To: Design office
Subject: Self-driving carrier for our hospital sites

We run the internal transport in a group of hospitals and want a low, flat-topped carrier that drives itself through corridors without floor markings. Our staff set racks on it by hand, so it needs no lift. We would take 300 a year. We own the machines and pay for every repair, so a site mechanic with hand tools must be able to change a battery or a drive unit within half an hour.

It carries 120 kg at 1.5 m/s. A rack's centre of mass may lie 150 mm ahead of or behind the middle, 50 mm aside and 200 mm above the top. Our ramps are 1:12, and it must stay put on them with the power off. From full speed, fully loaded, it must stop within 1.25 m on a dry floor. Anyone must be able to stop it by hand, it must stop when its front touches something, and a hung computer must not prevent either. One person must be able to push a dead one aside.

It has to fit within 830 x 540 x 290 mm, turn round in a 950 mm aisle, and see at least 220 degrees around its front. Empty it should weigh 46 kg, as two people lift it into a van.

We work on 24 V throughout. Count on an average draw of 120 W and four hours between charges. Our docks have two sprung contacts, 83 and 117 mm above the floor, which may meet the carrier up to 50 mm off centre. Equipment on the racks needs 24, 19 and 12 V, 1.5 A each. Use is indoors, IP22 to IEC 60529.

This is a middle-priced machine: sound, without luxury. We assume you have the usual machine shop, moulders, foundries, sheet and tube work, welding, coating and electronics suppliers within reach.

# The design

**What the carrier has to survive**

1. **Loads.** The payload is 120 × 9.81 = 1180 N, at worst 150 mm off the middle. For a hard stop I count on 240 N ahead (120 kg at 2 m/s²); the brakes bring 120 × 212 / 172 = 148 N. My parts add up to about 43.7 kg, leads and coating by estimate to 1 kg more. I size drives and brakes for 172 kg, which keeps some 7 kg in hand. A 1:12 ramp then pulls with 172 × 9.81 × 0.083 = 140 N.

**Turning in the aisle**

2. **Two driven wheels on one line through the middle, steered by their difference in speed.** The furthest bumper corner is 412 mm from the turning point, so the carrier sweeps 823 mm. With the driven axle at the rear castors' line it would sweep about 1360 mm, too much for the aisle. Steered wheels could also turn on the spot, but they need extra motors and joints to repair.

3. **Four castors, at x = ±127 and y = ±286.** They are bought, with 63 mm polyurethane wheels, rated at 120 kg each.

**Keeping grip where a ramp begins**

4. **Driven wheels on rockers.** On a rigid frame, the driven wheels would hang 286 / 12 / 2 = 12 mm above the floor at the foot of a ramp. Sprung wheels between four fixed castors would follow the floor, but their grip wouldn't grow with the load. The 495 N that I want on the tyres under a central payload exceeds the 440 N that the whole empty carrier weighs, so such springs would lift it off its castors.
   The frame therefore stands on the rear castors and on a cross shaft 210 mm ahead of the middle. Two rockers turn on this shaft, each with a driven wheel behind and a castor ahead, so the tyres take a share of the payload. A ramp's foot turns them about 2.8 degrees; rubber pads stop them at 3.2.

5. **A spring on each rocker.** It presses with 155 N at 165 mm from the shaft, which gives 155 × 165 / 210 = 122 N at the tyre, whatever the payload does. An M8 screw, run home, sets its length, so nobody has to adjust it.

6. **Rocker and shaft.** Each rocker is milled from 6061, 32 mm wide. The shaft's bore and the axle's groove are cut in one piece, so the wheels run square to the shaft without adjustment. With the payload 150 mm ahead, the shaft carries 1180 × 436 / 496 = 1037 N of it. Even with all of that on one end, the 20 mm shaft sees only 1037 × 21.7 / 780 = 29 MPa. Flanged composite bushes need no grease.

**Driving, holding and stopping**

7. **Hub motors, direct drive.** Geared motors would reach into the 239 mm between the rockers, where battery and electronics belong. A 170 mm wheel turns at 169 rpm for 1.5 m/s. The pair give 2 × 6.5 / 0.085 = 153 N rated and 306 N peak. The ramp takes 140 N plus some 25 N of rolling resistance, so climbing uses a little of the peak range.

8. **A spring-applied 9 N m brake in each hub.** Together they hold 2 × 9 / 0.085 = 212 N, 1.5 times the ramp's pull, and they close when current fails. With 12 N m, or 282 N, the rear castors would keep only some 10 N in the hardest stop with the load ahead. The controller holds the motors' own braking to 9 N m a wheel too.

9. **Axle clamp.** Each axle has two flats, held in the rocker's groove by a plate with four M5 screws. About 8 kN on flats 7.7 mm wide resists 8000 × 0.0077 / 3 = 21 N m before their edges begin to lift, against 13 N m from the motor. With the screws out and the lead unplugged, the motor drops out below.

**Carrying the racks**

10. **Welded steel frame.** Two 20 × 20 × 2 tubes, the ribs, run between the rear castor seats and the shaft's lugs. With the payload 50 mm aside, the nearer one takes three quarters of it: 885 × 210 × 286 / 496 = 107 N m, about 140 MPa of the steel's 235, or 170 at a rivet nut's hole with the load 110 mm behind, with no help counted from the plate below. Eight uprights lift the deck frame over battery and electronics.

11. **Deck of 6 mm aluminium on four cross beams.** The beams stand up to 237.5 mm apart, and under a rack's foot a 3 mm sheet would sink eight times as far between them. The deck weighs 4.9 kg; 4 mm of steel, no stiffer, would weigh 9.5 kg. The two long beams are of 3 mm steel, the others of 2 mm.

12. **Welded sheet shell, 1.5 mm aluminium.** At 300 a year, press tools or large moulds would be spread over too few machines. With the lidar's wall it weighs 2.4 kg, against 7 kg in steel; 2 mm would add 0.8 kg. Broad blows meet the deck's edge and the base plate, which lies 1.5 mm behind the wall. How the sheet between them stands knocks is to be tested. The shell lifts off after the deck and its frame, and has a rear recess for the controls, so that no button stands beyond the body.

**Seeing and being stopped**

13. **One lidar in a slot under the deck.** A mast would stand in the racks' way. The slot runs back to y = 150 on both flanks, which gives 180 + 2 × 33 = 246 degrees. A matt black V-shaped wall closes it behind the lidar.

14. **Stops in hardware.** The stop button and a pressure-sensitive front bumper act on two relays in series, whatever the computer and the control board do. Watchdogs drop the same relays if the controller hangs.

15. **Brake release.** A button under the rear edge is held by the fingers that pull the carrier away. It works with the carrier switched off. When the battery is flat, a reserve pack of 24 V × 0.6 Ah = 14 Wh feeds it. The pack stands behind the electronics and is reached through the control panel's opening.

**Power and wiring**

16. **Battery.** 24 V × 25 Ah = 600 Wh, or five hours at 120 W. A 20 Ah pack would just give four when new, with no reserve for ageing. It bridges the cross shaft on a cradle, between foam pads.

17. **Docking contacts.** Two brass strips, 116 × 20 mm, lie at the docks' heights. Diodes keep them dead from the battery's side.

18. **Leads.** Each motor's lead leaves through the hollow axle and hangs in a free bend to its clip, so it follows the rocker. Looms run in open clips along the uprights and one deck rail. There are no hoses.

**Bought:** hub motors, castors, battery, reserve pack, lidar, servo driver, computer, router, converters, bumper and its relay, buttons, sockets, bushes and fasteners.

**Making**

- Frame and shell: laser-cut, the frame from S235, the shell from 5052 aluminium; bent or rolled. The deck is milled from 5052. Tabs in slots place many of the pieces for welding; a fixture holds the uprights. Bends have one thickness as inside radius.
- Ribs and uprights: sawn tube.
- Shaft lugs: reamed in line after welding, since welding moves them.
- Electronics tray, shelf, panel and trims: aluminium sheet, to save mass.
- Rockers: milled. Spring cups: turned acetal. Contact carrier: milled acetal.
- Diffusers: laser-cut acrylic with a milled pocket.
- Weldments: powder coated, with threads and reamed bores masked.

**Assembly**

1. Weld, ream, tap and coat the frame.
2. Slide in the rockers from the front and push the shaft through.
3. Fit castors and motors from below, then springs and preload screws.
4. Tape the reserve pack to the base plate. Lower in the electronics on their tray; strap in the battery and lay the looms.
5. Lower the finished shell and screw it from below. Fit the control panel.
6. Bolt on the deck frame; add lidar, deck and low cover.

For service, ten screws free the deck. Holes in the deck rails let a driver down to the battery straps' screws.

**Check against the brief**

The model that follows lacks the softer springs, the second stop button, the sensing edges, the cover's port and the guards asked for here, and must not be released without them.

- Payload 120 kg: the ribs hold it at rest, at 170 of 235 MPa; fatigue at their welds has to be worked out. With the load ahead and aside, a rack's foot far out on a long beam brings up to 600 N, which takes the beam to about 160 of its 235 MPa before the deck helps; one of 2 mm would reach 223 MPa. By estimate a rear castor carries about 900 N where the other hangs over a dip with the load behind and aside. That is within its 1177 N, but would exceed the 785 N of a castor for 80 kg. In the hardest stop with the load ahead, the rear castors keep some 50 N. A rack of only 35 kg, as far ahead and as high, is braked harder, at 212 / 80 = 2.7 m/s², and by estimate just lifts them off the floor: gentler braking of light racks, or more weight at the rear, must prevent that. All four are to be tested.
- Load 50 mm aside: to be tested in bends; anything further out needs slower bends.
- Speed 1.5 m/s: to be tested laden on the level. On slopes of over 1 degree the controller holds it to 0.5 m/s, so that it can stop; whether that suits your ramps is still to be answered. From full speed down 2 degrees, which pull with 59 N, it would need 194 / (212 - 59) = 1.27 m; down 1 degree it needs 194 / (212 - 29) = 1.06 m.
- Ramp 1:12: to be tested. The brakes hold 1.5 times the pull, but with the load behind the tyres need a friction of about 0.35 to stand and 0.4 to climb. Motor heat on long climbs has to be worked out too, at 7 N m a motor against 6.5 rated. Where an empty carrier passes a ramp's crest, the springs press with 212 N each and by estimate lift its rear castors about 4 mm off the floor; softer springs with the same 155 N on the level are needed, and this is to be tested as well.
- Stop within 1.25 m: 194 J / 212 N = 0.92 m at best; I estimate up to 1.1 m at a friction of 0.45. Every 0.1 s before they bite adds 0.15 m, which then leaves nothing; down 1 degree it would need 194 / (194 / 1.1 - 29) = 1.32 m, a miss. The brakes' delay and more load on the tyres have to be worked out. To be tested.
- Stops by hand and with a hung computer: provided in hardware, to be tested. The only stop button is at the rear, so the need is missed from the front. A second one, in series, must be in reach there. Its place has to be worked out, since its head stands out 16 mm and would meet walls and docks before the 13 mm bumper does.
- Stop by touch: missed for anything that overhangs, since the bumper senses only from 45 to 54 mm above the floor. It covers only the front, and nothing watches the rear when it backs. From full speed the laden carrier runs on at least 0.92 m after a touch, with a bumper 13 mm deep; how it slows beforehand is not settled and must be. Sensing edges must be added in the same loop, across the rear and up the front; how they clear dock, lidar and low cover has to be worked out.
- Pushing a dead one: to be tested, since one person has to stoop and pull it by its rear edge. With a flat battery the brakes would stay closed without the reserve pack. Five minutes at 24 W take 2 Wh of its 14 Wh.
- Size: met, 745.5 × 486 × 262 mm over bumper and cover, within 830 × 540 × 290; 756 mm long with a rear edge as deep as the bumper.
- Aisle: met, 823 of 950 mm.
- View: met, 246 degrees against 220. Driving without floor markings: to be tested, once there is software.
- Mass 46 kg: not shown yet; leads, coating and the circuit boards' components have to be weighed. With deck and shell of steel the parts would come to 52.9 kg; aluminium saves 4.6 kg on each, which leaves 52.9 - 4.6 - 4.6 = 43.7 kg, or 44.7 kg with leads and coating. The boards' components, the second stop button, the sensing edges, the cover's port and the guards must share the last 1.3 kg.
- Four hours: to be tested; the nominal capacity gives 600 / 120 = 5 hours, and at four fifths of it the pack still keeps the 480 Wh for four. 24 V: met by battery, drives, brakes and charging.
- Dock: met in height and width, as the strips lie at 83 and 117 mm and reach 58 mm to each side, against 50. The bumper stands 9.5 mm ahead of them, so the docks' pins must reach over it; to be tested.
- Rack supplies: met in current for 1.5 A each, fused at 3 A for 24 V and 2 A each for 19 and 12 V. Missed in protection: the socket lies behind the low cover, which must stay off while a lead is plugged in, and its opening is then unprotected. The cover needs a port that closes round the plug; how a hand still turns the plug's ring has to be worked out.
- IP22: missed from below, to be tested elsewhere; the underside is open at castors, clamps and vents. Guards that clear the rockers and come off for a motor change must close the first two to gaps under 12.5 mm; their shape has to be worked out.
- Half-hour repairs: to be tested. The 218 mm straps must be turned out through a 172 mm gap between the rails; if that is awkward, eight M6 screws free the deck frame.
- 300 a year: needs no press tools or moulds; the working hours are still to be added up. Price: not costed, which must come before release.
- Sills: from standstill it climbs only about 3 mm by estimate, so it must meet lift sills already rolling; to be tested.

design.py (build123d, millimetres) builds the pieces and their assembly, and ends with product, the parts list, where each made piece names the folder of its shop programs. Its other words: bodies: what moves as one, the first standing still; joins: how the copies of a body hold; joints: a tree, each at 0 in the pose drawn; stops: copies that meet at the end of a range; rolls: how it runs on the floor; springs: their two ends; cables: drawn only; order: each copy with the way it comes from, and how far; show: about six seconds of the product at work; along: threaded on before the wire is fixed; carries: the load of its use; yearly: how many are made in a year; spec: the ratings, loads, sizes and flows of such a product; drives: what moves each axis; tools: tool points with their payload. Part 1 of 4:

FILE: design.py
"""Lidar-guided mobile base: two braked hub motors, each on a sprung rocker with a front castor, two rear castors, a welded steel frame and a welded sheet shell. The lidar end is +y."""

import math

from build123d import *


SIDES = (-1, 1)
UP = (Align.CENTER, Align.CENTER, Align.MIN)
DOWN = (Align.CENTER, Align.CENTER, Align.MAX)

# Body
LENGTH, WIDTH, HEIGHT, CORNER_R, CLEARANCE = 730, 460, 262, 90, 45
SKIN = 1.5  # sheet of the shell
DECK_T = 6
DECK_Z = HEIGHT - DECK_T
END, FLANK = LENGTH / 2, WIDTH / 2
ARC_X, ARC_Y = FLANK - CORNER_R, END - CORNER_R  # centres of the corners
CORNER_SCREW, MIDDLE_SCREW, FRONT_SCREW, REAR_SCREW = (217.5, 237.5), (190.5, 0), (150, 352.5), (100, -316.5)
BEAM_SCREWS = [(s * x, y) for x, y in (CORNER_SCREW, (CORNER_SCREW[0], -CORNER_SCREW[1]), MIDDLE_SCREW, FRONT_SCREW) for s in SIDES]
LIP_SCREWS = [(s * REAR_SCREW[0], REAR_SCREW[1]) for s in SIDES]
TAB_W, TAB_PLAY = 20, 0.2  # locating tabs, welded in their slots and ground flush
CLEAR = {2.5: 2.7, 3: 3.4, 4: 4.5, 5: 5.5, 6: 6.6}  # clearance holes
CLINCH = {3: (4.2, 6.3, 1.5), 4: (5.4, 7.9, 2)}  # self-clinching nuts: shank, body, height
RIVET_HOLE, RIVET_HEAD_T = 6, 1  # M4 blind rivet nuts
DECK_CHAMFER, EDGE_BREAK = 0.3, 0.2  # the deck is milled; other sheets that a hand meets are brushed, if too large or limp for the tumbler

# Lidar slot
SLOT_LOW, SLOT_HIGH, SLOT_END = 157, 216.5, 150
V_NOSE_Y, V_NOSE_W, V_SWEEP, V_WING = 263.5, 63, 30, 226
V_FOOT, V_FOOT_FROM, V_FOOT_TO, V_SCREWS, V_SCREW_BACK, V_GAP = 16, 15, 205, (30, 190), 10.5, 1
LIDAR_Y, LIDAR_BASE, LIDAR_BASE_H, LIDAR_HEAD, LIDAR_HEAD_H, LIDAR_HOLES = 300, 52, 40, 42, 36, 40

# Side recesses
SIDE_Y, SIDE_L, SIDE_DEEP, SIDE_RELIEF = -8, 254, 27, 0.5
SIDE_RUN = SIDE_DEEP - SKIN
SIDE_LOW = DECK_Z - SIDE_RUN

# Rear recess
NOTCH_X, NOTCH_Y, MOUTH_X = 120, -325, 161
MOUTH_ANGLE = math.degrees(math.asin((MOUTH_X - ARC_X) / CORNER_R))
MOUTH_Y = -ARC_Y - CORNER_R * math.cos(math.radians(MOUTH_ANGLE))
CHEEK_ANGLE = math.degrees(math.atan2(NOTCH_Y - MOUTH_Y, MOUTH_X - NOTCH_X))
RECESS_Y, RECESS_LOW, RECESS_LIP = -345, 137, 20
SLOPE_RUN = NOTCH_Y - RECESS_Y
SLOPE_LOW = DECK_Z - SLOPE_RUN
RECESS_X = NOTCH_X + SLOPE_RUN / math.tan(math.radians(CHEEK_ANGLE))
SLOPE = Plane((0, RECESS_Y + SLOPE_RUN / 2, SLOPE_LOW + SLOPE_RUN / 2), (1, 0, 0), (0, -1, 1))

# Control panel; places are x and z
PANEL_W, PANEL_H, PANEL_T, PANEL_R, PANEL_Z = 282, 86, 2.5, 4, 188.5
PANEL_FACE = RECESS_Y - PANEL_T
PANEL_WINDOW = (263, 62)
PANEL_SCREWS = [(x, PANEL_Z + s * 38) for x in (-135, 0, 135) for s in SIDES]
LOOM_SCREWS = [(s * 125, PANEL_Z + k * 22.5) for s in SIDES for k in SIDES]
STUBS = [(x, 207) for x in (-98.5, -68.5, 108.5)]
ROW_Z = 184
CHARGE_AT, POWER_AT, STOP_AT, METER_AT = (-83.5, 182), (-32.5, ROW_Z), (13.5, ROW_Z), (69.5, ROW_Z)
CHARGE_FLANGE, CHARGE_HOLES, CHARGE_BODY, CHARGE_THREAD, CHARGE_NOSE = 28, 22, 20, 22, 11
CHARGE_SCREWS = [(CHARGE_AT[0] + s * CHARGE_HOLES / 2, CHARGE_AT[1] + k * CHARGE_HOLES / 2) for s in SIDES for k in SIDES]
POWER_D, STOP_D, STUB_D, BUTTON_TRAVEL = 22, 16, 6, 3
METER_BEZEL, METER_BODY = (59, 30), (55, 26)
LOOM_W, LOOM_H, LOOM_DEEP, LOOM_FOOT = 236, 56, 55, 12.5
LOOM_Y = RECESS_Y + LOOM_DEEP
LARGE_GRIP, SMALL_GRIP = (6, 11.1, 10, 14.1, 6, 15), (5, 10, 9, 13, 5.6, 14)  # strain relief bushings: lead, hole, its flats, head, its height, length
GRIPS = [(CHARGE_AT, LARGE_GRIP), (POWER_AT, SMALL_GRIP), (STOP_AT, SMALL_GRIP), (METER_AT, SMALL_GRIP)]
AERIAL_D, AERIAL_HOLE, SLOT_PLAY = 2.5, 5, 0.5  # each lead's slot is so much wider than the lead

# Low cover and the service sockets behind it
COVER_W, COVER_H, COVER_R, COVER_Z = 91, 56, 6, 73.5
COVER_SCREWS = [(s * 40.5, COVER_Z + k * 22.5) for s in SIDES for k in SIDES]
COVER_WINDOW = (70, 50)  # a finger above and a thumb below the ring of each plug
SERVICE_TOP, SERVICE_TAB_X = 82, 60
SERVICE_Y, SERVICE_H, ACCESSORY_AT, SERVICE_AT = -354, 30, (-17, COVER_Z), (17, COVER_Z)
GX16, GX12 = (16, 19, 11.5, 7.5), (12, 15, 9.5, 6.5)  # GX sockets: thread, flange, length before and behind the flange's face

# Brake release button, under the rear edge
RELEASE_Y, RELEASE_D, RELEASE_HEAD, RELEASE_HEAD_H, RELEASE_FACE, RELEASE_DEEP, RELEASE_TRAVEL = -322, 19, 22, 2, 14.5, 37, 2.5
RELEASE_NUT, RELEASE_NUT_T, RELEASE_PANEL = 22, 3, 2  # across flats; the nut is drawn for a panel of this thickness

# Lights: each field is x, width, height
LIGHT_FIELDS = [(0, 125, 12)] + [(s * x, w, h) for x, w, h in ((75.5, 14.5, 8), (90.5, 4.5, 7), (100.5, 4.5, 4)) for s in SIDES]
SIDE_LIGHT_Z = 208
DIFFUSER, LIGHT_POCKET, LIGHT_SCREW_X = (228, 18, 8), (210, 13, 4), 109.5
LIGHT_PLUG_X, BOARD_T = 62, 1.6
LEDGE_TAB_X, LEDGE_TOP = 86, -6  # on the slope, from its middle
LEDGE_L, LEDGE_DEEP = 24, 7
APRON = (2 * LEDGE_TAB_X - LEDGE_L - 2, 6)  # the diffuser runs on between the two ledges, as a bonding land below the main field

# Black trims and bumper
TRIM_T, TRIM_FROM_X, TRIM_REAR_H, TRIM_SIDE_H = 1, 48, 22, 10
WAIST_LOW, WAIST_HIGH = 187, 202
STRIPE_Y, STRIPE_W, STRIPE_ANGLE = -104, 9, 50  # where the slanted stripe meets the bottom trim
BAND_H, BAND_REAR, BAND_KNEE = 17, -151, 110
BUMPER_DEEP, BUMPER_H = 13, 9
BUMPER_LEAD_X, BUMPER_SLEEVE, BUMPER_SLEEVE_L = 20, 4.5, 3

# Docking contacts
DOCK_Z, DOCK_W, DOCK_H, DOCK_PROUD = 100, 125, 60, 3
DOCK_SCREWS = [(s * 67.5, DOCK_Z + k * 22.5) for s in SIDES for k in SIDES]
STRIP_W, STRIP_H, STRIP_T, STRIP_R, STRIP_PITCH, STRIP_SUNK = 116, 20, 3, 3, 34, 2.5
DOCK_FLANGE_W, DOCK_FLANGE_T, STUD_X, STUD_L, STUD_SINK_D, STUD_SINK = 145, 8, 40, 20, 7, 1.5
DOCK_PLAY = 0.8  # in the window and the screw holes, for the seam that runs between them
DOCK_BACK = END - SKIN - DOCK_FLANGE_T
DOCK_T = DOCK_FLANGE_T + SKIN + DOCK_PROUD
STRIP_ZS = [DOCK_Z + s * STRIP_PITCH / 2 for s in SIDES]

# Castors
CASTOR_X, CASTOR_Y, CASTOR_W = 127, 286, 23
CASTOR_D, CASTOR_H, CASTOR_TRAIL, CASTOR_PLATE, CASTOR_HOLES = 63, 85, 18, (70, 58, 2.5), (56, 44)
REAR_CASTORS, FRONT_CASTORS = [[(s * CASTOR_X, k * CASTOR_Y) for s in SIDES] for k in SIDES]
CASTORS = REAR_CASTORS + FRONT_CASTORS
CASTOR_BOLTS = [(s * CASTOR_HOLES[0] / 2, k * CASTOR_HOLES[1] / 2) for s in SIDES for k in SIDES]

# Frame
BASE_Z, BASE_T, BASE_GAP = 48, 3, 1.5
BASE_TOP = BASE_Z + BASE_T
CASTOR_WELL, ROCKING_WELL = 100, 112  # a front castor also rises and tilts in its well
CLAMP_WELL_X, CLAMP_WELL_L = 116, 56  # a hub motor drops out through its well
VENT, VENT_PITCH, VENT_ROWS = (8, 70), 16, ((-245, 9), (-165, 9), (285, 7))  # y and count; clear of the neck between the wheel wells
SEAT_W, SEAT_SPAN, SEAT_T, SEAT_TAB_X, SEAT_TAB_W = 80, 116, 6, 28, 12
TUBE, TUBE_WALL, TUBE_R, RIB_X = 20, 2, 2, 100
RIB_L, RIB_TOP, RIB_SIDE = 2 * CASTOR_Y - SEAT_SPAN, BASE_TOP + TUBE, RIB_X + TUBE / 2
POST_YS = (-215, -45, 45, 185)
POSTS = [(s * RIB_X, y) for s in SIDES for y in POST_YS]
CAP, CAP_T = 18, 6
BEAM_T, BEAM_W, BEAM_H, RAIL_W, RAIL_H, RAIL_FROM, RAIL_TO = 2, 22, 16, 28, 20, -250, 361
RAIL_TOP = DECK_Z - BEAM_H
POST_TOP = RAIL_TOP - BEAM_T - CAP_T
LONG_BEAM, LONG_BEAM_T, MIDDLE_BEAM, FRONT_BEAM, FRONT_BEAM_Y = 452, 3, 398, 312, 349.5
LIDAR_PLATE, LIDAR_PLATE_SCREWS, DRIVER_HOLE = (220, 56), [(s * RIB_X, k * 18) for s in SIDES for k in SIDES], 8
LUG_W, LUG_L, LUG_T, LUG_HOLE = 24, 20, 4, 12
LUGS = [Pos(s * (FLANK - SKIN), y) * Rot(0, 0, 90 * s) for s in SIDES for y in (-170, 170)] + [Pos(x, k * (END - SKIN)) * Rot(0, 0, 90 + 90 * k) for k in SIDES for x in (-64, 64)]
LUG_SCREWS = [tuple((at * Pos(0, LUG_HOLE)).position)[:2] for at in LUGS]

# Drive wheels and rockers
# The frame stands on the rear castors and on one cross shaft, 210 ahead of its middle. Two rockers on that shaft each carry a drive wheel and a front castor.
# A spring presses each rocker's tail down with 120 N at the tyre, whatever the payload and the other wheels do; the lever adds a share of the payload.
# The two tyres bear 350 N empty, and 420, 495 or 570 N with 120 kg at 150 behind, on or 150 ahead of the deck's middle. Where a 1:12 ramp begins or ends, the rockers turn 2.8 degrees.
# The rear castors stay down in the hardest stop (212 N) with that payload 150 ahead and its centre 200 above the deck.
TYRE_D, TYRE_W, TRACK = 170, 45, 370
AXLE_Z, AXLE_D, AXLE_FLATS, AXLE_BORE = TYRE_D / 2, 16, 14, 8
PIVOT_Y, ROCK = 210, 3.2  # the shaft lies level with the axles; degrees each way
SHAFT_D, SHAFT_PLAY, END_PLAY, LEAD_IN = 20, 0.05, 0.2, 1
PIVOT_LUG_W, PIVOT_LUG_T, PIVOT_LUG_R, SET_SCREW_L = 38, 8, 18, 8
BUSH_D, BUSH_L, BUSH_FLANGE, BUSH_FLANGE_T, BUSH_NIP = 23, 16.5, 30, 1.5, 0.04  # ISO 3547, in H7
ROCKER_W, ROCKER_TOP, ROCKER_BELLY, ROCKER_TAIL, ROCKER_NOSE = 32, 21, -19, -266, 110  # from the pivot
BELLY_HALF, TAIL_KNEE, NOSE_KNEE, KNEE_R = 14, -110, 38, 12
ROCKER_X = RIB_SIDE + PIVOT_LUG_T + END_PLAY + BUSH_FLANGE_T + ROCKER_W / 2
SHAFT_L, SHAFT_TAP, SHAFT_DRILL = 2 * (ROCKER_X + BUSH_FLANGE_T + END_PLAY) + ROCKER_W, 19, 24
END_WASHER_D, END_WASHER_T = 30, 1.5
AXLE_L, SHOULDER = ROCKER_W, ROCKER_X + ROCKER_W / 2 - TRACK / 2  # the axle's shoulder, from the tyre's middle
CLAMP_L, CLAMP_T, CLAMP_NIP, CLAMP_TAP, GROOVE_PLAY = 46, 6, 0.3, 17, 0.05
CLAMP_SCREWS = [(s * 9, k * 14) for s in SIDES for k in SIDES]  # tightened to 2 N m: 8 kN on the flats
CLAMP_FACE = CLAMP_NIP - AXLE_FLATS / 2  # the axle stands proud of the rocker, so that the clamp plate squeezes
MOUNT, MOUNT_T, MOUNT_SCREW_Y = (76, 64), 6, 22  # the plate between a rocker's nose and its castor
NOSE_FACE = CASTOR_H + MOUNT_T - AXLE_Z
STOP_Y, STOP_PAD, STOP_PAD_T = POST_YS[1], (26, 20), 3
FORK_T, FORK_L, FORK_SPINE, FORK_JAW = 6, 40, 7, 14
HOUSING_T, HOUSING_X, HOUSING_L, HOUSING_TOP, HOUSING_GAP, HOUSING_SLOT, HOUSING_SLOT_TOP = 1, 157, 186, 187, 2, 52, 125
SPRING_Y, SPRING_D, SPRING_WIRE, SPRING_COILS, SPRING_FREE, SPRING_FITTED = POST_YS[2], 25, 3, 11, 82, 60  # 7 N/mm: 155 N as it stands, 90 and 220 N on the stops
CUP_D, SPIGOT_D, SPIGOT_L, SPRING_SEAT_T, STEM_D, STEM_L, SPRING_CAP_T, SOCKET_D, SOCKET_DEEP = 26, 18, 6, 3, 6.4, 8, 6, 8.2, 4
SPRING_Z = AXLE_Z + ROCKER_TOP + SPRING_SEAT_T
PRELOAD_L, SPRING_BRACKET, SPRING_BRACKET_T = 30, (50, 34), 6  # the preload screw is run home, and so sets the spring's length
PRELOAD_Z = SPRING_Z + SPRING_FITTED + SPRING_CAP_T - SOCKET_DEEP + PRELOAD_L

# Battery
BATTERY, BATTERY_Y, BATTERY_PLAY, HANDLE, HANDLE_T = (150, 195, 85), 118, 1.5, (115, 20, 36), 6
PAD_T, PAD_SAG, PAD_NIP = 6, 1.2, 1.9  # the two pads below are squeezed by a fifth, those above by a third
CRADLE_Z = AXLE_Z + SHAFT_D / 2 + 3  # it bridges the cross shaft
BATTERY_Z = CRADLE_Z + SKIN + PAD_T - PAD_SAG
BATTERY_TOP = BATTERY_Z + BATTERY[2]
CRADLE_H, CRADLE_LEG_W, CRADLE_LEG_Y, STRAP_W, STRAP_T, PAD, PAD_R = 26, 40, 58, 24, 3, (140, 24), 3
TRAY_Z = RIB_TOP + RIVET_HEAD_T  # tray and straps lie on the heads of the rivet nuts
STRAP_H = BATTERY_TOP + PAD_T - PAD_NIP - TRAY_Z
STRAP_YS = [BATTERY_Y + k * 38 for k in SIDES]
STRAP_SCREWS = [(s * RIB_X, y) for y in STRAP_YS for s in SIDES]

# Electronics
TRAY_T, TRAY_W, TRAY_FROM, TRAY_TO, WING_SPAN, WING_FROM, WING_TO = 2, 170, -298, 16, 410, -200, -95
TRAY_LEG_W = 140  # the rear leg stays 15 from the swing of the castors
TRAY_TOP = TRAY_Z + TRAY_T
TRAY_SCREWS = [(s * RIB_X, y) for s in SIDES for y in (-185, -110)]
PILLAR_H, PILLARS = 60, [(s * 80, y) for s in SIDES for y in (-150, -62)]
SHELF_W, SHELF_FROM, SHELF_TO = 172, -160, -54  # the plugs of motors and battery lie open ahead of it
SHELF_TOP = TRAY_TOP + PILLAR_H + TRAY_T
STANDOFF_H = 10
BOARD_Z = TRAY_Z + STANDOFF_H
POWER_BOARD, POWER_BOARD_AT, POWER_BOARD_HOLES = (166, 100), (0, -243), [(x, k * 45) for x in (-78, 0, 78) for k in SIDES]
CONTROL_BOARD, CONTROL_BOARD_AT, CONTROL_BOARD_HOLES = (84, 96), (156, -147.5), [(s * 37, k * 43) for s in SIDES for k in SIDES]
BOARD_SCREWS = [(at[0] + x, at[1] + y) for at, holes in ((POWER_BOARD_AT, POWER_BOARD_HOLES), (CONTROL_BOARD_AT, CONTROL_BOARD_HOLES)) for x, y in holes]
POWER_PLUGS = {"battery": (-72, 26), "drive": (62, 30), "dock": (-77, -2), "charge": (-77, -26), "button": (-32.5, -28), "stop": (13.5, -28), "meter": (69.5, -28), "accessory": (-22, -41),
               "12 V": (3, -17), "19 V": (27, -17), "computer": (46, -17), "router": (58, -17), "lidar": (68, -17), "driver": (46, 13), "link": (77, 5),
               "edge": (61, -43), "release": (11, -43), "reserve": (-51, -41), "left brake": (45, 3), "right brake": (54, 3)}
CONTROL_PLUGS = {"link": (-30, -24), "can": (-30, -3), "computer": (-30, 9), "inertial": (-30, 23), "bumper": (-18, 40), "receiver": (0, 40), "right light": (18, 40),
                 "service": (-14, -41), "rear light": (4, -41), "left light": (20, -41)}
DOCK_PLUG_PITCH = 5
EAR_T, EAR_W, SOCKET_H = 2, 9, 8  # the mounting ears and sockets of the bought boxes
DRIVER, DRIVER_AT, DRIVER_EARS = (132, 97, 31), (0, -102), (-30, 30)
COMPUTER, COMPUTER_AT, COMPUTER_EARS = (128, 100, 42), (0, -108), (-25, 25)
ROUTER, ROUTER_AT, ROUTER_EARS = (80, 52, 24), (-140, -147.5), (0,)
CONVERTER, CONVERTER_X, CONVERTER_EARS = (60, 44, 22), 188, (0,)  # one on each wheel housing
IMU, IMU_AT, IMU_EARS = (30, 26, 14), (0, -26), (0,)
RECEIVER, RECEIVER_AT = (26, 40, 13), (-186, -147.5)
RESERVE, RESERVE_AT = (48, 32, 60), (-51, -320)  # on the base plate, behind the tray
EDGE_RELAY, EDGE_RELAY_EARS = (70, 44, 26), (0,)  # on the right castor seat


def ears(size, at, ys):
    """Where the screws of a bought box stand."""
    return [(at[0] + s * (size[0] + EAR_W) / 2, at[1] + y) for s in SIDES for y in ys]


ROUTER_SCREWS = [(ROUTER_AT[0] + y, ROUTER_AT[1] + x) for x, y in ears(ROUTER, (0, 0), ROUTER_EARS)]  # router, converters and edge relay stand lengthwise
CONVERTER_SCREWS = [(CONVERTER_X + y, x) for x, y in ears(CONVERTER, (0, 0), CONVERTER_EARS)]
EDGE_RELAY_SCREWS = [(y, x) for x, y in ears(EDGE_RELAY, (0, 0), EDGE_RELAY_EARS)]
TRAY_NUTS = ears(DRIVER, DRIVER_AT, DRIVER_EARS) + ears(IMU, IMU_AT, IMU_EARS) + ROUTER_SCREWS
SHELF_NUTS = ears(COMPUTER, COMPUTER_AT, COMPUTER_EARS)


# ---------------------------------------------------------------- shared outlines

def plan(inset=0.0, z=0.0):
    """The body's outline, drawn in by inset."""
    with BuildSketch(Plane.XY.offset(z)) as outline:
        RectangleRounded(WIDTH - 2 * inset, LENGTH - 2 * inset, CORNER_R - inset)
    return outline.sketch


def outline_of(points, plane=Plane.XY):
    """A flat face through these corners, facing the way of its plane."""
    turn = sum(a[0] * b[1] - a[1] * b[0] for a, b in zip(points, [*points[1:], points[0]]))
    with BuildSketch(plane) as face:
        Polygon(*(points if turn > 0 else points[::-1]), align=None)
    return face.sketch


def mirrored(half):
    """The corners of the right half, and after them those of the left."""
    return [*half, *[(-x, y) for x, y in half[::-1]]]


def bent_section(line, t, plane):
    """Section of a bent sheet that lies to the right of line; each bend has one thickness as its inside radius."""
    ways = [(Vector(b) - Vector(a)).normalized() for a, b in zip(line, line[1:])]
    rights = [Vector(w.Y, -w.X) for w in ways]
    back = [Vector(p) + (a + b) * t / (1 + a.dot(b)) for p, a, b in zip(line, [rights[0], *rights], [*rights, rights[-1]])]
    with BuildSketch(plane) as section:
        Polygon(*[(p.X, p.Y) for p in back], *line[::-1], align=None)
        for k, (a, b) in enumerate(zip(ways, ways[1:]), 1):
            inside, outside = (line[k], back[k]) if a.cross(b).Z > 0 else (back[k], line[k])
            fillet(section.vertices().sort_by_distance(outside)[0], 2 * t)
            fillet(section.vertices().sort_by_distance(inside)[0], t)
    return section.sketch


def channel(width, height, t, plane):
    """Section of a channel that is open below, with its back on top at 0."""
    return bent_section([(-width / 2, -height), (-width / 2, 0), (width / 2, 0), (width / 2, -height)], t, plane)


def cut_edges(sheet):
    """The cut edges round both sides of a sheet, through all its bends; screw holes and nut seats stay square."""
    beside, reached, edges = {}, [], ShapeList()
    for face in sheet.faces():
        for edge in face.edges():
            beside.setdefault(edge, []).append(face)
    for _ in SIDES:
        side = [max((f for f in sheet.faces() if f not in reached), key=lambda f: f.area)]
        for face in side:
            for edge in face.edges():
                other = next(f for f in beside[edge] if f != face)
                if other.normal_at(edge @ 0.5).dot(face.normal_at(edge @ 0.5)) < 0.999:
                    edges.append(edge)
                elif other not in side:
                    side.append(other)
        reached += side
    return edges.filter_by(lambda e: not e.is_closed or e.radius > CLEAR[6])


def flatted(d, flats):
    """A circle with two flats."""
    with BuildSketch() as face:
        Circle(d / 2)
        Rectangle(2 * d, flats, mode=Mode.INTERSECT)
    return face.sketch


def light_fields(plane):
    with BuildSketch(plane) as fields:
        for x, w, h in LIGHT_FIELDS:
            with Locations((x, 0)):
                RectangleRounded(w, h, 0.5)
    return fields.sketch


def v_line(back):
    """The corners of the V-wall in plan, moved back square to its faces and run out past the flanks."""
    nose = (V_NOSE_W / 2 - back * math.tan(math.radians(V_SWEEP / 2)), V_NOSE_Y - back)
    return [nose, (WIDTH, nose[1] - (WIDTH - nose[0]) * math.tan(math.radians(V_SWEEP)))]


def wing(side):
    """On the V-wall's face: x runs out along a wing and y forward; the left wing's x counts negative."""
    return Pos(side * V_NOSE_W / 2, V_NOSE_Y) * Rot(0, 0, -side * V_SWEEP)


V_HOLES = [tuple((wing(s) * Pos(s * along, -V_SCREW_BACK)).position)[:2] for s in SIDES for along in V_SCREWS]
REAR_WALL = Plane.XZ.offset(END)
FRONT_WALL = Plane.XZ.offset(-END)
RIGHT_WALL = Plane.YZ.offset(FLANK)


def slant(z):
    """How far the slanted stripe has run back at this height."""
    return (z - CLEARANCE - TRIM_REAR_H) / math.tan(math.radians(STRIPE_ANGLE))


def recess_mouth(z):
    """The rear recess's mouth in plan, with ends square to the wall."""
    reach = 2 * CORNER_R
    return outline_of(mirrored([(ARC_X, -ARC_Y), (ARC_X + reach * math.sin(math.radians(MOUTH_ANGLE)), -ARC_Y - reach * math.cos(math.radians(MOUTH_ANGLE)))]), Plane.XY.offset(z))


# ---------------------------------------------------------------- deck and shell

def make_deck():
    with BuildPart() as deck:
        extrude(plan(), DECK_T)
        half = SIDE_L / 2 + SIDE_RELIEF
        for s in SIDES:  # side notches, with ends at 45 degrees
            inner, outer = s * (FLANK - SIDE_DEEP), s * (FLANK + SIDE_DEEP)
            extrude(outline_of([(inner, SIDE_Y - half), (inner, SIDE_Y + half), (outer, SIDE_Y + half + 2 * SIDE_DEEP), (outer, SIDE_Y - half - 2 * SIDE_DEEP)]), DECK_T, mode=Mode.SUBTRACT)
        extrude(outline_of(mirrored([(NOTCH_X, NOTCH_Y), (2 * MOUTH_X - NOTCH_X, 2 * MOUTH_Y - NOTCH_Y)])), DECK_T, mode=Mode.SUBTRACT)
        chamfer(deck.edges().group_by(Axis.Z)[-1], DECK_CHAMFER)
        with Locations(*[(x, y, DECK_T) for x, y in BEAM_SCREWS + LIP_SCREWS]):
            CounterSinkHole(CLEAR[4] / 2, 4.5, counter_sink_angle=90)  # ISO 10642 M4
    return deck.part


def make_shell_wall(brushed=True):
    """One strip, rolled at the four corners and butt welded at the middle of the front."""
    with BuildPart() as wall:
        extrude(plan(0, CLEARANCE), DECK_Z - CLEARANCE)
        extrude(plan(SKIN, CLEARANCE), DECK_Z - CLEARANCE, mode=Mode.SUBTRACT)
        extrude(recess_mouth(RECESS_LOW), HEIGHT, mode=Mode.SUBTRACT)
        with Locations((0, SLOT_END, SLOT_LOW)):  # lidar slot
            Box(2 * WIDTH, LENGTH, SLOT_HIGH - SLOT_LOW, align=(Align.CENTER, Align.MIN, Align.MIN), mode=Mode.SUBTRACT)
        half = SIDE_L / 2 + SIDE_RELIEF
        extrude(outline_of([(SIDE_Y + k * run, z) for k, run, z in ((-1, half, SIDE_LOW), (1, half, SIDE_LOW), (1, half + SIDE_RUN, DECK_Z), (-1, half + SIDE_RUN, DECK_Z))], Plane.YZ), WIDTH, both=True, mode=Mode.SUBTRACT)
        with BuildSketch(Plane.YZ):  # behind the side lights
            with Locations((SIDE_Y, SIDE_LIGHT_Z)):
                RectangleRounded(*LIGHT_POCKET[:2], 1)
        extrude(amount=WIDTH, both=True, mode=Mode.SUBTRACT)
        with BuildSketch(REAR_WALL):
            with Locations((0, COVER_Z)):
                RectangleRounded(*COVER_WINDOW, 3)
            with Locations(*COVER_SCREWS):
                Circle(CLINCH[3][0] / 2)
            with Locations(*[(s * SERVICE_TAB_X, SERVICE_TOP - SKIN / 2) for s in SIDES]):
                Rectangle(TAB_W + TAB_PLAY, SKIN + TAB_PLAY)
            with Locations((0, RECESS_LOW)):
                Rectangle(TAB_W + TAB_PLAY, 2 * SKIN)
        extrude(amount=-SKIN, mode=Mode.SUBTRACT)
        with BuildSketch(FRONT_WALL):
            with Locations((0, DOCK_Z)):
                Rectangle(DOCK_W + DOCK_PLAY, DOCK_H + DOCK_PLAY)
            with Locations(*DOCK_SCREWS):
                Circle((3 + DOCK_PLAY) / 2)
            with Locations((0, SLOT_LOW), (0, SLOT_HIGH)):
                Rectangle(TAB_W + TAB_PLAY, 2 * SKIN)
            with Locations((BUMPER_LEAD_X, CLEARANCE)):  # the bumper's lead slips in from below
                RectangleRounded(BUMPER_SLEEVE + SLOT_PLAY, BUMPER_H + BUMPER_SLEEVE + SLOT_PLAY, 2)
        extrude(amount=SKIN, mode=Mode.SUBTRACT)
        if brushed:
            chamfer(cut_edges(wall.part), EDGE_BREAK)
    return wall.part


def make_slot_floor():
    with BuildPart() as floor:
        extrude(plan(SKIN), SKIN)
        extrude(outline_of(mirrored([*v_line(V_FOOT), (WIDTH, LENGTH)])), SKIN, mode=Mode.INTERSECT)
        with Locations((0, END, 0)):
            Box(TAB_W, 2 * SKIN, SKIN, align=(Align.CENTER, Align.MAX, Align.MIN))
        with Locations(*V_HOLES):
            Hole(CLINCH[3][0] / 2)
    return floor.part


def make_slot_roof():
    """Closes the skirt from below"""
    with BuildPart() as roof:
        extrude(plan(SKIN), SKIN)
        extrude(outline_of(mirrored([*v_line(SKIN), (WIDTH, LENGTH)])), SKIN, mode=Mode.INTERSECT)
        with Locations((0, END, 0)):
            Box(TAB_W, 2 * SKIN, SKIN, align=(Align.CENTER, Align.MAX, Align.MIN))
        with BuildSketch():
            with Locations((0, LIDAR_Y)):
                RectangleRounded(LIDAR_BASE + 4, LIDAR_BASE + 4, 6)
        extrude(amount=SKIN, mode=Mode.SUBTRACT)
    return roof.part


def make_v_wall():
    tip = (wing(1) * Pos(V_WING, 0)).position
    with BuildPart() as wall:
        extrude(bent_section(mirrored([(V_NOSE_W / 2, V_NOSE_Y), (tip.X, tip.Y)])[2:] + [(V_NOSE_W / 2, V_NOSE_Y), (tip.X, tip.Y)], SKIN, Plane.XY), SLOT_HIGH - SLOT_LOW - V_GAP)
        for s in SIDES:  # a foot bent back from each wing, between two reliefs
            middle = wing(s) * Pos(s * (V_FOOT_FROM + V_FOOT_TO) / 2, 0)
            with Locations(middle):
                Box(V_FOOT_TO - V_FOOT_FROM + 2 * SKIN, 4 * SKIN, 3 * SKIN, align=UP, mode=Mode.SUBTRACT)
            across = Plane(middle * Plane.YZ.location)
            extrude(bent_section([(0, 3 * SKIN), (0, 0), (-V_FOOT, 0)], SKIN, across), (V_FOOT_TO - V_FOOT_FROM) / 2, both=True)
        with Locations(*V_HOLES):
            Hole(CLEAR[3] / 2)
    return wall.part


FACET_W = SIDE_RUN * math.sqrt(2)
FACET_FOLD = math.degrees(math.acos(math.sqrt(2 / 3)))


def make_side_facet():
    """The sloping floor of a side recess, with an equilateral end bent up at each side."""
    fold, reach = math.radians(FACET_FOLD), FACET_W * math.sqrt(3) / 2
    end = (SIDE_L / 2 + reach * math.cos(fold), reach * math.sin(fold))
    start = SKIN * math.tan(fold / 2)  # where the bend ends
    with BuildPart() as facet:
        extrude(bent_section([(-end[0], end[1]), (-SIDE_L / 2, 0), (SIDE_L / 2, 0), end], SKIN, Plane.XZ), FACET_W / 2, both=True)
        for s in SIDES:
            flap = Plane((s * SIDE_L / 2, 0, 0), (s * math.cos(fold), 0, math.sin(fold)), (-s * math.sin(fold), 0, math.cos(fold)))
            for k in SIDES:
                extrude(outline_of([(start, k * FACET_W / 2), (reach, k * 0.3), (reach, k * FACET_W / 2)], flap), 2 * SKIN, both=True, mode=Mode.SUBTRACT)
    return facet.part


def make_recess_back(brushed=True):
    """Floor, panel seat, light slope and deck lip of the rear recess in one bent sheet."""
    setback = 2 * SKIN * math.tan(math.radians(22.5))
    half = SLOPE_RUN / math.sqrt(2) - setback  # of the slope's flat
    taper = (RECESS_X - NOTCH_X) / (SLOPE_RUN * math.sqrt(2))
    low_x, high_x = RECESS_X - setback * taper, NOTCH_X + setback * taper
    with BuildPart() as back:
        line = [(RECESS_Y - 2 * SKIN, RECESS_LOW), (RECESS_Y, RECESS_LOW), (RECESS_Y, SLOPE_LOW), (NOTCH_Y, DECK_Z), (NOTCH_Y + RECESS_LIP, DECK_Z)]
        extrude(bent_section(line, SKIN, Plane.YZ), RECESS_X, both=True)
        for s in SIDES:  # the slope narrows between the cheeks
            extrude(outline_of([(s * low_x, SLOPE_LOW - setback), (s * WIDTH, SLOPE_LOW - setback), (s * WIDTH, HEIGHT), (s * low_x, HEIGHT)], Plane.XZ), LENGTH, mode=Mode.SUBTRACT)
            extrude(outline_of([(s * low_x, -half), (s * WIDTH, -half), (s * WIDTH, LENGTH), (s * NOTCH_X, LENGTH), (s * NOTCH_X, half), (s * high_x, half)], SLOPE), RECESS_LIP + 10, both=True, mode=Mode.SUBTRACT)
        with BuildSketch(Plane.XY.offset(RECESS_LOW - SKIN)):  # the floor runs on under the cheeks
            add(plan(SKIN))
            add(outline_of(mirrored([(RECESS_X, RECESS_Y - 2 * SKIN), (MOUTH_X + 4, RECESS_Y - 4 * SKIN), (MOUTH_X + 4, -LENGTH)])), mode=Mode.INTERSECT)
            with Locations((0, -END + SKIN)):
                Rectangle(TAB_W, 2 * SKIN)
        extrude(amount=SKIN)
        with BuildSketch(Plane.XZ.offset(-RECESS_Y)):
            with Locations((0, PANEL_Z)):
                RectangleRounded(*PANEL_WINDOW, 2)
            with Locations(*PANEL_SCREWS):
                Circle(CLINCH[3][0] / 2)
        extrude(amount=-SKIN, mode=Mode.SUBTRACT)
        extrude(light_fields(SLOPE), -SKIN, mode=Mode.SUBTRACT)
        with BuildSketch(SLOPE):  # for the light ledges' tabs
            with Locations(*[(s * LEDGE_TAB_X, LEDGE_TOP - SKIN / 2) for s in SIDES]):
                Rectangle(TAB_W + TAB_PLAY, SKIN + TAB_PLAY)
        extrude(amount=-SKIN, mode=Mode.SUBTRACT)
        with Locations(*[(x, y, DECK_Z) for x, y in LIP_SCREWS]):
            Hole(CLINCH[4][0] / 2, SKIN)
        if brushed:
            chamfer(cut_edges(back.part).filter_by(lambda e: abs(e.center().X) < NOTCH_X), EDGE_BREAK)  # the ends are seams with the cheeks
    return back.part


def make_light_ledge():
    """The rear light stands on two of them; the tab shows in the slope, at y = 0."""
    with BuildPart() as ledge:
        with BuildSketch():
            with Locations((0, SKIN)):
                Rectangle(LEDGE_L, LEDGE_DEEP, align=(Align.CENTER, Align.MIN))
                Rectangle(TAB_W, 2 * SKIN)
        extrude(amount=SKIN)
    return ledge.part


def make_recess_cheek():
    """x runs outward from the crease with the panel seat, y up from the recess's floor."""
    run = math.cos(math.radians(CHEEK_ANGLE))
    out = (MOUTH_X - RECESS_X) / run - SKIN * math.sin(math.radians(CHEEK_ANGLE + MOUTH_ANGLE))
    top = DECK_Z - RECESS_LOW
    with BuildPart() as cheek:
        extrude(outline_of([(0, 0), (out, 0), (out, top), ((NOTCH_X - RECESS_X) / run, top), (0, top - SLOPE_RUN)]), SKIN / 2, both=True)
    return cheek.part


def make_shell_lug():
    """Holds the shell to the base plate"""
    with BuildPart() as lug:
        Box(LUG_W, LUG_L, LUG_T, align=(Align.CENTER, Align.MIN, Align.MIN))
        fillet(lug.edges().filter_by(Axis.Z).group_by(Axis.Y)[-1], 4)
        with Locations((0, LUG_HOLE)):
            Hole(4 / 2)  # M4
    return lug.part


def make_service_bracket():
    """Two arms with tabs in the rear wall carry the sockets just behind the low cover."""
    arm, low = TAB_W + 6, COVER_Z - SERVICE_H / 2
    inner = 2 * SERVICE_TAB_X - arm
    with BuildPart() as bracket:
        extrude(bent_section([(-END, SERVICE_TOP), (SERVICE_Y + SKIN, SERVICE_TOP), (SERVICE_Y + SKIN, low)], SKIN, Plane.YZ), SERVICE_TAB_X + arm / 2, both=True)
        with BuildSketch(Plane.XY.offset(SERVICE_TOP)):
            with Locations((0, -END)):
                Rectangle(WIDTH, 2 * SKIN)
                with GridLocations(2 * SERVICE_TAB_X, 0, 2, 1):
                    Rectangle(TAB_W, 2 * SKIN, mode=Mode.SUBTRACT)
        extrude(amount=-SKIN, mode=Mode.SUBTRACT)
        with Locations((0, SERVICE_Y, SERVICE_TOP - 3 * SKIN)):  # the middle stays flat, between two reliefs
            Box(inner, LENGTH, SERVICE_H, align=UP, mode=Mode.SUBTRACT)
        with Locations((0, SERVICE_Y + SKIN / 2, COVER_Z)):
            Box(inner - 4, SKIN, SERVICE_H)
        with BuildSketch(Plane.XZ.offset(-SERVICE_Y)):
            for at, series in ((ACCESSORY_AT, GX16), (SERVICE_AT, GX12)):
                with Locations(at):
                    Circle(series[0] / 2 + 0.1)  # GX16 and GX12 panel holes
        extrude(amount=-SKIN, mode=Mode.SUBTRACT)
    return bracket.part


def make_control_panel():
    """Its back lies on z = 0, and y counts from the floor."""
    with BuildPart() as panel:
        with BuildSketch():
            with Locations((0, PANEL_Z)):
                RectangleRounded(PANEL_W, PANEL_H, PANEL_R)
            for at, d in [(POWER_AT, POWER_D + 0.2), (STOP_AT, STOP_D + 0.2), (CHARGE_AT, CHARGE_BODY + 0.5), *[(at, STUB_D + 0.4) for at in STUBS], *[(at, 2.5) for at in CHARGE_SCREWS]]:
                with Locations(at):
                    Circle(d / 2, mode=Mode.SUBTRACT)
            with Locations(METER_AT):
                Rectangle(METER_BODY[0] + 0.4, METER_BODY[1] + 0.4, mode=Mode.SUBTRACT)
        extrude(amount=PANEL_T)
        with Locations(*[(x, y, PANEL_T) for x, y in PANEL_SCREWS + LOOM_SCREWS]):
            CounterSinkHole(CLEAR[3] / 2, 3.4, counter_sink_angle=90)  # ISO 10642 M3
    return panel.part


def make_loom_bracket():
    """Bridges the backs of the panel's switches; finished leads drop into its slots, and hinged bushings take the pull off them"""
    x, foot = LOOM_W / 2, LOOM_W / 2 + LOOM_FOOT
    with BuildPart() as bracket:
        line = [(foot, 0), (x - SKIN, 0), (x - SKIN, LOOM_DEEP - SKIN), (SKIN - x, LOOM_DEEP - SKIN), (SKIN - x, 0), (-foot, 0)]
        extrude(bent_section(line, SKIN, Plane.XY.offset(PANEL_Z)), LOOM_H / 2, both=True)
        with BuildSketch(Plane.XZ):
            with Locations(*LOOM_SCREWS):
                Circle(CLINCH[3][0] / 2)
            for at, (lead_d, hole, flats, *_) in GRIPS:
                with Locations(at):
                    add(flatted(hole, flats))
                    Rectangle(lead_d + SLOT_PLAY, LOOM_H, align=(Align.CENTER, Align.MAX))
            with Locations(*STUBS):
                Circle(AERIAL_HOLE / 2)
                Rectangle(AERIAL_D + SLOT_PLAY, LOOM_H, align=(Align.CENTER, Align.MIN))
        extrude(amount=-LOOM_DEEP, mode=Mode.SUBTRACT)
    return bracket.part


def make_low_cover():
    with BuildPart() as cover:
        with BuildSketch():
            with Locations((0, COVER_Z)):
                RectangleRounded(COVER_W, COVER_H, COVER_R)
        extrude(amount=PANEL_T)
        with Locations(*[(x, y, PANEL_T) for x, y in COVER_SCREWS]):
            CounterSinkHole(CLEAR[3] / 2, 3.4, counter_sink_angle=90)  # ISO 10642 M3
    return cover.part


def trim_run(x_from, flank):
    """A strip that lies on the right rear corner from x_from, and ends on the flank in this outline (y, z)."""
    low, high = flank[0][1], flank[-1][1]
    with BuildPart() as strip:
        extrude(plan(-TRIM_T, low), high - low)
        extrude(plan(0, low), high - low, mode=Mode.SUBTRACT)
        with Locations((x_from, -ARC_Y, 0)):
            Box(WIDTH, LENGTH, HEIGHT, align=(Align.MIN, Align.MAX, Align.MIN), mode=Mode.INTERSECT)
        extrude(outline_of(flank, RIGHT_WALL), TRIM_T)
    return strip.part


def make_waist_band_right(brushed=True):
    low, knee = CLEARANCE + TRIM_REAR_H, STRIPE_Y - slant(WAIST_LOW)
    with BuildPart() as band:
        add(trim_run(ARC_X, [(-ARC_Y, WAIST_LOW), (knee, WAIST_LOW), (STRIPE_Y, low + 0.3), (STRIPE_Y + STRIPE_W, low + 0.3), (STRIPE_Y + STRIPE_W - slant(WAIST_HIGH), WAIST_HIGH), (-ARC_Y, WAIST_HIGH)]))
        extrude(recess_mouth(0), HEIGHT, mode=Mode.SUBTRACT)
        if brushed:
            chamfer(cut_edges(band.part), EDGE_BREAK)
    return band.part


def make_waist_band_left(brushed=True):
    with BuildPart() as band:
        add(mirror(make_waist_band_right(brushed), Plane.YZ, mode=Mode.PRIVATE))
    return band.part


def make_bottom_trim_right(brushed=True):
    step, rear, side = STRIPE_Y + STRIPE_W, CLEARANCE + TRIM_REAR_H, CLEARANCE + TRIM_SIDE_H
    with BuildPart() as trim:
        add(trim_run(TRIM_FROM_X, [(-ARC_Y, CLEARANCE), (ARC_Y - 0.5, CLEARANCE), (ARC_Y - 0.5, side), (step - slant(side), side), (step, rear), (-ARC_Y, rear)]))
        if brushed:
            chamfer(cut_edges(trim.part), EDGE_BREAK)
    return trim.part


def make_bottom_trim_left(brushed=True):
    with BuildPart() as trim:
        add(mirror(make_bottom_trim_right(brushed), Plane.YZ, mode=Mode.PRIVATE))
    return trim.part


def make_side_band(brushed=True):
    """Runs back from the lidar slot and masks the side light; x is along the flank, y up."""
    low, high = SIDE_LIGHT_Z - BAND_H / 2, SIDE_LIGHT_Z + BAND_H / 2
    with BuildPart() as band:
        extrude(outline_of([(SLOT_END, SLOT_LOW), (SLOT_END, high), (BAND_REAR, high), (BAND_REAR + slant(high) - slant(low), low), (BAND_KNEE, low), (SLOT_END - 5, SLOT_LOW)]), TRIM_T / 2, both=True)
        extrude(light_fields(Plane((SIDE_Y, SIDE_LIGHT_Z, 0))), TRIM_T, both=True, mode=Mode.SUBTRACT)
        if brushed:
            chamfer(cut_edges(band.part), EDGE_BREAK)
    return band.part


def diffuser_blank():
    with BuildPart() as blank:
        Box(*DIFFUSER, align=UP)
        with Locations((0, DIFFUSER[1] / 2)):
            Box(*APRON, DIFFUSER[2], align=(Align.CENTER, Align.MIN, Align.MIN))
    return blank.part


def make_diffuser():
    """Its face is bonded to the shell at z = 0; the LEDs lie in the pocket behind."""
    with BuildPart() as diffuser:
        add(diffuser_blank())
        with BuildSketch(Plane.XY.offset(DIFFUSER[2])):
            RectangleRounded(*LIGHT_POCKET[:2], 4)
        extrude(amount=-LIGHT_POCKET[2], mode=Mode.SUBTRACT)
        with Locations(*[(s * LIGHT_SCREW_X, 0, DIFFUSER[2]) for s in SIDES]):
            Hole(2.5 / 2)  # M2.5
    return diffuser.part


def make_contact_carrier():
    """Its back lies on z = 0."""
    with BuildPart() as carrier:
        Box(DOCK_FLANGE_W, DOCK_H, DOCK_FLANGE_T, align=UP)
        Box(DOCK_W, DOCK_H, DOCK_T, align=UP)
        with BuildSketch(Plane.XY.offset(DOCK_T)):
            with GridLocations(0, STRIP_PITCH, 1, 2):
                RectangleRounded(STRIP_W + 0.4, STRIP_H + 0.4, STRIP_R + 0.2)
        extrude(amount=-STRIP_SUNK, mode=Mode.SUBTRACT)
        with Locations((0, 0, DOCK_T - STRIP_SUNK)):  # the studs, with room for their weld collars
            with GridLocations(2 * STUD_X, STRIP_PITCH, 2, 2):
                CounterBoreHole(CLEAR[4] / 2, STUD_SINK_D / 2, STUD_SINK)
        with Locations(*[(x, z - DOCK_Z) for x, z in DOCK_SCREWS]):
            Hole(3 / 2)  # M3
    return carrier.part


def make_contact_strip():
    with BuildPart() as strip:
        with BuildSketch():
            RectangleRounded(STRIP_W, STRIP_H, STRIP_R)
        extrude(amount=STRIP_T)
    return strip.part


# ---------------------------------------------------------------- frame

# The tabs that stand in the base plate: their places, and their size in plan
FRAME_TABS = [([(x + s * SEAT_TAB_X, y + k * (SEAT_SPAN - SEAT_T) / 2) for x, y in REAR_CASTORS for s in SIDES for k in SIDES], (SEAT_TAB_W, SEAT_T)),
              ([(s * (RIB_SIDE + PIVOT_LUG_T / 2), PIVOT_Y) for s in SIDES], (PIVOT_LUG_T, TAB_W)),
              ([(s * (RIB_SIDE + FORK_L / 2), STOP_Y) for s in SIDES], (TAB_W, FORK_T)),
              ([(s * (BATTERY[0] - SKIN) / 2, BATTERY_Y + k * CRADLE_LEG_Y) for s in SIDES for k in SIDES], (SKIN, TAB_W))]


def make_base_plate(brushed=True):
    """Its slots place seats, lugs, forks and cradle; these place the ribs, and the wheel wells their housings."""
    with BuildPart() as plate:
        with BuildSketch():
            add(plan(SKIN + BASE_GAP))
            for castors, d in ((REAR_CASTORS, CASTOR_WELL), (FRONT_CASTORS, ROCKING_WELL)):
                with Locations(*castors):
                    Circle(d / 2, mode=Mode.SUBTRACT)
            with GridLocations(HOUSING_X + FLANK, 0, 2, 1):
                Rectangle(FLANK - HOUSING_X, HOUSING_L + TAB_PLAY, mode=Mode.SUBTRACT)
            with GridLocations(CLAMP_WELL_X + FLANK, 0, 2, 1):
                RectangleRounded(FLANK - CLAMP_WELL_X, CLAMP_WELL_L, 6, mode=Mode.SUBTRACT)
            for places, (w, h) in FRAME_TABS:
                with Locations(*places):
                    Rectangle(max(w + TAB_PLAY, BASE_T), h + TAB_PLAY, mode=Mode.SUBTRACT)
            for y, count in VENT_ROWS:  # air for the electronics
                with Locations((0, y)):
                    with GridLocations(VENT_PITCH, 0, count, 1):
                        SlotOverall(*VENT[::-1], rotation=90, mode=Mode.SUBTRACT)
            with Locations((0, -END)):  # clears the low cover's nuts
                RectangleRounded(COVER_W + 4, 18, 3, mode=Mode.SUBTRACT)
            with Locations((BUMPER_LEAD_X, END)):  # the bumper's lead comes up here
                RectangleRounded(10, 50, 4, mode=Mode.SUBTRACT)
            with Locations((0, RELEASE_Y)):
                Circle(RELEASE_D / 2 + 0.1, mode=Mode.SUBTRACT)
            with Locations(*LUG_SCREWS):  # wide, for the welded shell
                Circle(5 / 2, mode=Mode.SUBTRACT)
        extrude(amount=BASE_T)
        if brushed:
            chamfer(cut_edges(plate.part), EDGE_BREAK)
    return plate.part


def make_castor_seat():
    height = CASTOR_H + SEAT_T - BASE_TOP
    with BuildPart() as seat:
        extrude(channel(SEAT_SPAN, height, SEAT_T, Plane.YZ), SEAT_W / 2, both=True)
        with Locations((0, 0, -height)):
            with GridLocations(2 * SEAT_TAB_X, SEAT_SPAN - SEAT_T, 2, 2):
                Box(SEAT_TAB_W, SEAT_T, BASE_T, align=DOWN)
        with Locations(*CASTOR_BOLTS):
            Hole(6 / 2)  # M6
        with Locations(*EDGE_RELAY_SCREWS):
            Hole(4 / 2, SEAT_T)  # M4
    return seat.part


def square_tube(plane):
    with BuildSketch(plane) as section:
        RectangleRounded(TUBE, TUBE, TUBE_R)
        Rectangle(TUBE - 2 * TUBE_WALL, TUBE - 2 * TUBE_WALL, mode=Mode.SUBTRACT)
    return section.sketch


RIB_HOLES = sorted({y for x, y in TRAY_SCREWS + STRAP_SCREWS})


def make_rib():
    with BuildPart() as rib:
        extrude(square_tube(Plane.XZ), RIB_L / 2, both=True)
        with Locations(*[(0, y, TUBE / 2) for y in RIB_HOLES]):
            Hole(RIVET_HOLE / 2, 2 * TUBE_WALL)
    return rib.part

def make_upright():
    with BuildPart() as upright:
        extrude(square_tube(Plane.XY), POST_TOP - RIB_TOP)
    return upright.part


def make_upright_cap():
    with BuildPart() as cap:
        with BuildSketch():
            RectangleRounded(CAP, CAP, 1)
            Circle(6 / 2, mode=Mode.SUBTRACT)  # M6
        extrude(amount=CAP_T)
    return cap.part


def make_pivot_lug():
    """Stands on the base plate against a rib; the origin is on the cross shaft's axis."""
    foot, half = BASE_TOP - AXLE_Z, PIVOT_LUG_W / 2
    with BuildPart() as lug:
        with BuildSketch():
            Polygon((-half, foot), (half, foot), (half, PIVOT_LUG_R), (-half, PIVOT_LUG_R), align=None)
            fillet(vertices().group_by(Axis.Y)[-1], PIVOT_LUG_R)
            with Locations((0, foot)):
                Rectangle(TAB_W, 2 * BASE_T)
            Circle(SHAFT_D / 2, mode=Mode.SUBTRACT)  # H7
        extrude(amount=PIVOT_LUG_T / 2, both=True)
        with Locations(Rot(-90, 0, 0)):
            Cylinder(4 / 2, PIVOT_LUG_R, align=UP, mode=Mode.SUBTRACT)  # M4
    return lug.part


def jaw_z(face, way):
    """Where a face of the rocker, at this height above the pivot, meets the stop fork as the tail rises (1) or falls (-1)."""
    return AXLE_Z + (face + way * (PIVOT_Y - STOP_Y + FORK_T / 2) * math.sin(math.radians(ROCK))) / math.cos(math.radians(ROCK))


def make_stop_fork():
    """Its jaws end the swing of a rocker's tail; x runs out from the upright, and y counts from the floor."""
    low, high = jaw_z(CLAMP_FACE - STOP_PAD_T, -1), jaw_z(ROCKER_TOP + STOP_PAD_T, 1)
    with BuildPart() as fork:
        with BuildSketch():
            Polygon((0, BASE_TOP), (FORK_L, BASE_TOP), (FORK_L, high + FORK_JAW), (0, high + FORK_JAW), align=None)
            with Locations((FORK_SPINE, low)):
                RectangleRounded(2 * FORK_L, high - low, 3, align=(Align.MIN, Align.MIN), mode=Mode.SUBTRACT)
            fillet(vertices().group_by(Axis.X)[-1].sort_by(Axis.Y)[-1], 8)
            with Locations((FORK_L / 2, BASE_TOP)):
                Rectangle(TAB_W, 2 * BASE_T)
        extrude(amount=FORK_T / 2, both=True)
    return fork.part


def make_spring_bracket():
    """Forks round an upright, whose middle is the origin; x runs outward."""
    with BuildPart() as bracket:
        with BuildSketch():
            Rectangle(*SPRING_BRACKET, align=(Align.MIN, Align.CENTER))
            fillet(vertices().group_by(Axis.X)[-1], 12)
            RectangleRounded(TUBE, TUBE + TAB_PLAY, 1, mode=Mode.SUBTRACT)
            with Locations((ROCKER_X - RIB_X, 0)):
                Circle(8 / 2, mode=Mode.SUBTRACT)  # M8
        extrude(amount=SPRING_BRACKET_T)
    return bracket.part


def make_wheel_housing(brushed=True):
    """Keeps the tyre's spray out of the body; the shell closes its open side. Drawn where the right one stands."""
    t, rim, half = HOUSING_T, FLANK - SKIN - HOUSING_GAP, HOUSING_L / 2
    relief, seam = 3 * t, t + 0.3
    with BuildPart() as housing:
        extrude(bent_section([(rim, -half), (HOUSING_X, -half), (HOUSING_X, half), (rim, half)], t, Plane.XY.offset(BASE_Z)), HOUSING_TOP - relief - BASE_Z)
        extrude(bent_section([(HOUSING_X, BASE_Z), (HOUSING_X, HOUSING_TOP), (rim, HOUSING_TOP)], t, Plane.XZ), half - relief, both=True)
        flange = rim - HOUSING_X - relief  # beyond the corner reliefs the roof and the ends meet corner to corner, with a narrow seam between
        with Locations((rim - flange / 2, 0, HOUSING_TOP)):
            Box(flange, HOUSING_L - 2 * seam, t, align=DOWN)
        with Locations(*[(rim - flange / 2, k * (half - t / 2), HOUSING_TOP - seam) for k in SIDES]):
            Box(flange, t, relief, align=DOWN)
        with BuildSketch(Plane.YZ.offset(HOUSING_X)):  # the motor's hub rises and falls here
            SlotOverall(2 * HOUSING_SLOT_TOP, HOUSING_SLOT, rotation=90)
        extrude(amount=t, mode=Mode.SUBTRACT)
        with Locations(*[(x, y, HOUSING_TOP) for x, y in CONVERTER_SCREWS]):
            Hole(CLINCH[4][0] / 2, t)
        if brushed:
            chamfer(cut_edges(housing.part), EDGE_BREAK)
    return housing.part


RAIL_HOLES = [(y, CLEAR[6]) for y in POST_YS] + [(y, DRIVER_HOLE) for y in RIB_HOLES] + [(LIDAR_Y + y, CLINCH[4][0]) for x, y in LIDAR_PLATE_SCREWS[:2]]


def make_deck_rail():
    """The wide holes let a straight driver down to the screws of tray and straps."""
    with BuildPart() as rail:
        extrude(channel(RAIL_W, RAIL_H, BEAM_T, Plane.XZ.offset(-RAIL_TO)), RAIL_TO - RAIL_FROM)
        for y, d in RAIL_HOLES:
            with Locations((0, y)):
                Hole(d / 2)
    return rail.part


def cross_beam(length, x, y=0, t=BEAM_T):
    with BuildPart() as beam:
        extrude(channel(BEAM_W, BEAM_H, t, Plane.YZ), length / 2, both=True)
        with Locations((-x, y), (x, y)):
            Hole(CLINCH[4][0] / 2)
    return beam.part


def make_long_beam():
    return cross_beam(LONG_BEAM, CORNER_SCREW[0], t=LONG_BEAM_T)


def make_middle_beam():
    return cross_beam(MIDDLE_BEAM, MIDDLE_SCREW[0])


def make_front_beam():
    return cross_beam(FRONT_BEAM, FRONT_SCREW[0], FRONT_SCREW[1] - FRONT_BEAM_Y)


def make_lidar_plate():
    """Lifts out between the beams with the lidar under it."""
    with BuildPart() as plate:
        with BuildSketch():
            RectangleRounded(*LIDAR_PLATE, 3)
            with GridLocations(LIDAR_HOLES, LIDAR_HOLES, 2, 2):
                Circle(CLEAR[3] / 2, mode=Mode.SUBTRACT)
            with Locations(*LIDAR_PLATE_SCREWS):
                Circle(CLEAR[4] / 2, mode=Mode.SUBTRACT)
        extrude(amount=BEAM_T)
    return plate.part


def make_battery_cradle(brushed=True):
    """A lip is bent up at each end, and four legs with tabs are bent down to the base plate."""
    x, y, foot = BATTERY[0] / 2, BATTERY[1] / 2 + BATTERY_PLAY + SKIN, BASE_TOP - CRADLE_Z
    with BuildPart() as cradle:
        extrude(bent_section([(y, CRADLE_H), (y, 0), (-y, 0), (-y, CRADLE_H)], SKIN, Plane.YZ), PAD[0] / 2, both=True)
        for k in SIDES:
            extrude(channel(2 * x, SKIN - foot, SKIN, Plane((0, k * CRADLE_LEG_Y, SKIN), (1, 0, 0), (0, -1, 0))), CRADLE_LEG_W / 2, both=True)
        with Locations((0, 0, foot)):
            with GridLocations(2 * x - SKIN, 2 * CRADLE_LEG_Y, 2, 2):
                Box(SKIN, TAB_W, BASE_T, align=DOWN)
        if brushed:
            chamfer(cut_edges(cradle.part), EDGE_BREAK)
    return cradle.part


def make_battery_strap():
    x, foot, top = BATTERY[0] / 2 + BATTERY_PLAY, RIB_X + TUBE / 2 - 1, STRAP_H
    with BuildPart() as strap:
        extrude(bent_section([(foot, 0), (x, 0), (x, top), (-x, top), (-x, 0), (-foot, 0)], STRAP_T, Plane.XZ), STRAP_W / 2, both=True)
        with GridLocations(2 * RIB_X, 0, 2, 1):
            Hole(CLEAR[4] / 2)
    return strap.part


def make_battery_pad():
    with BuildPart() as pad:
        with BuildSketch():
            RectangleRounded(*PAD, PAD_R)
        extrude(amount=PAD_T)
    return pad.part
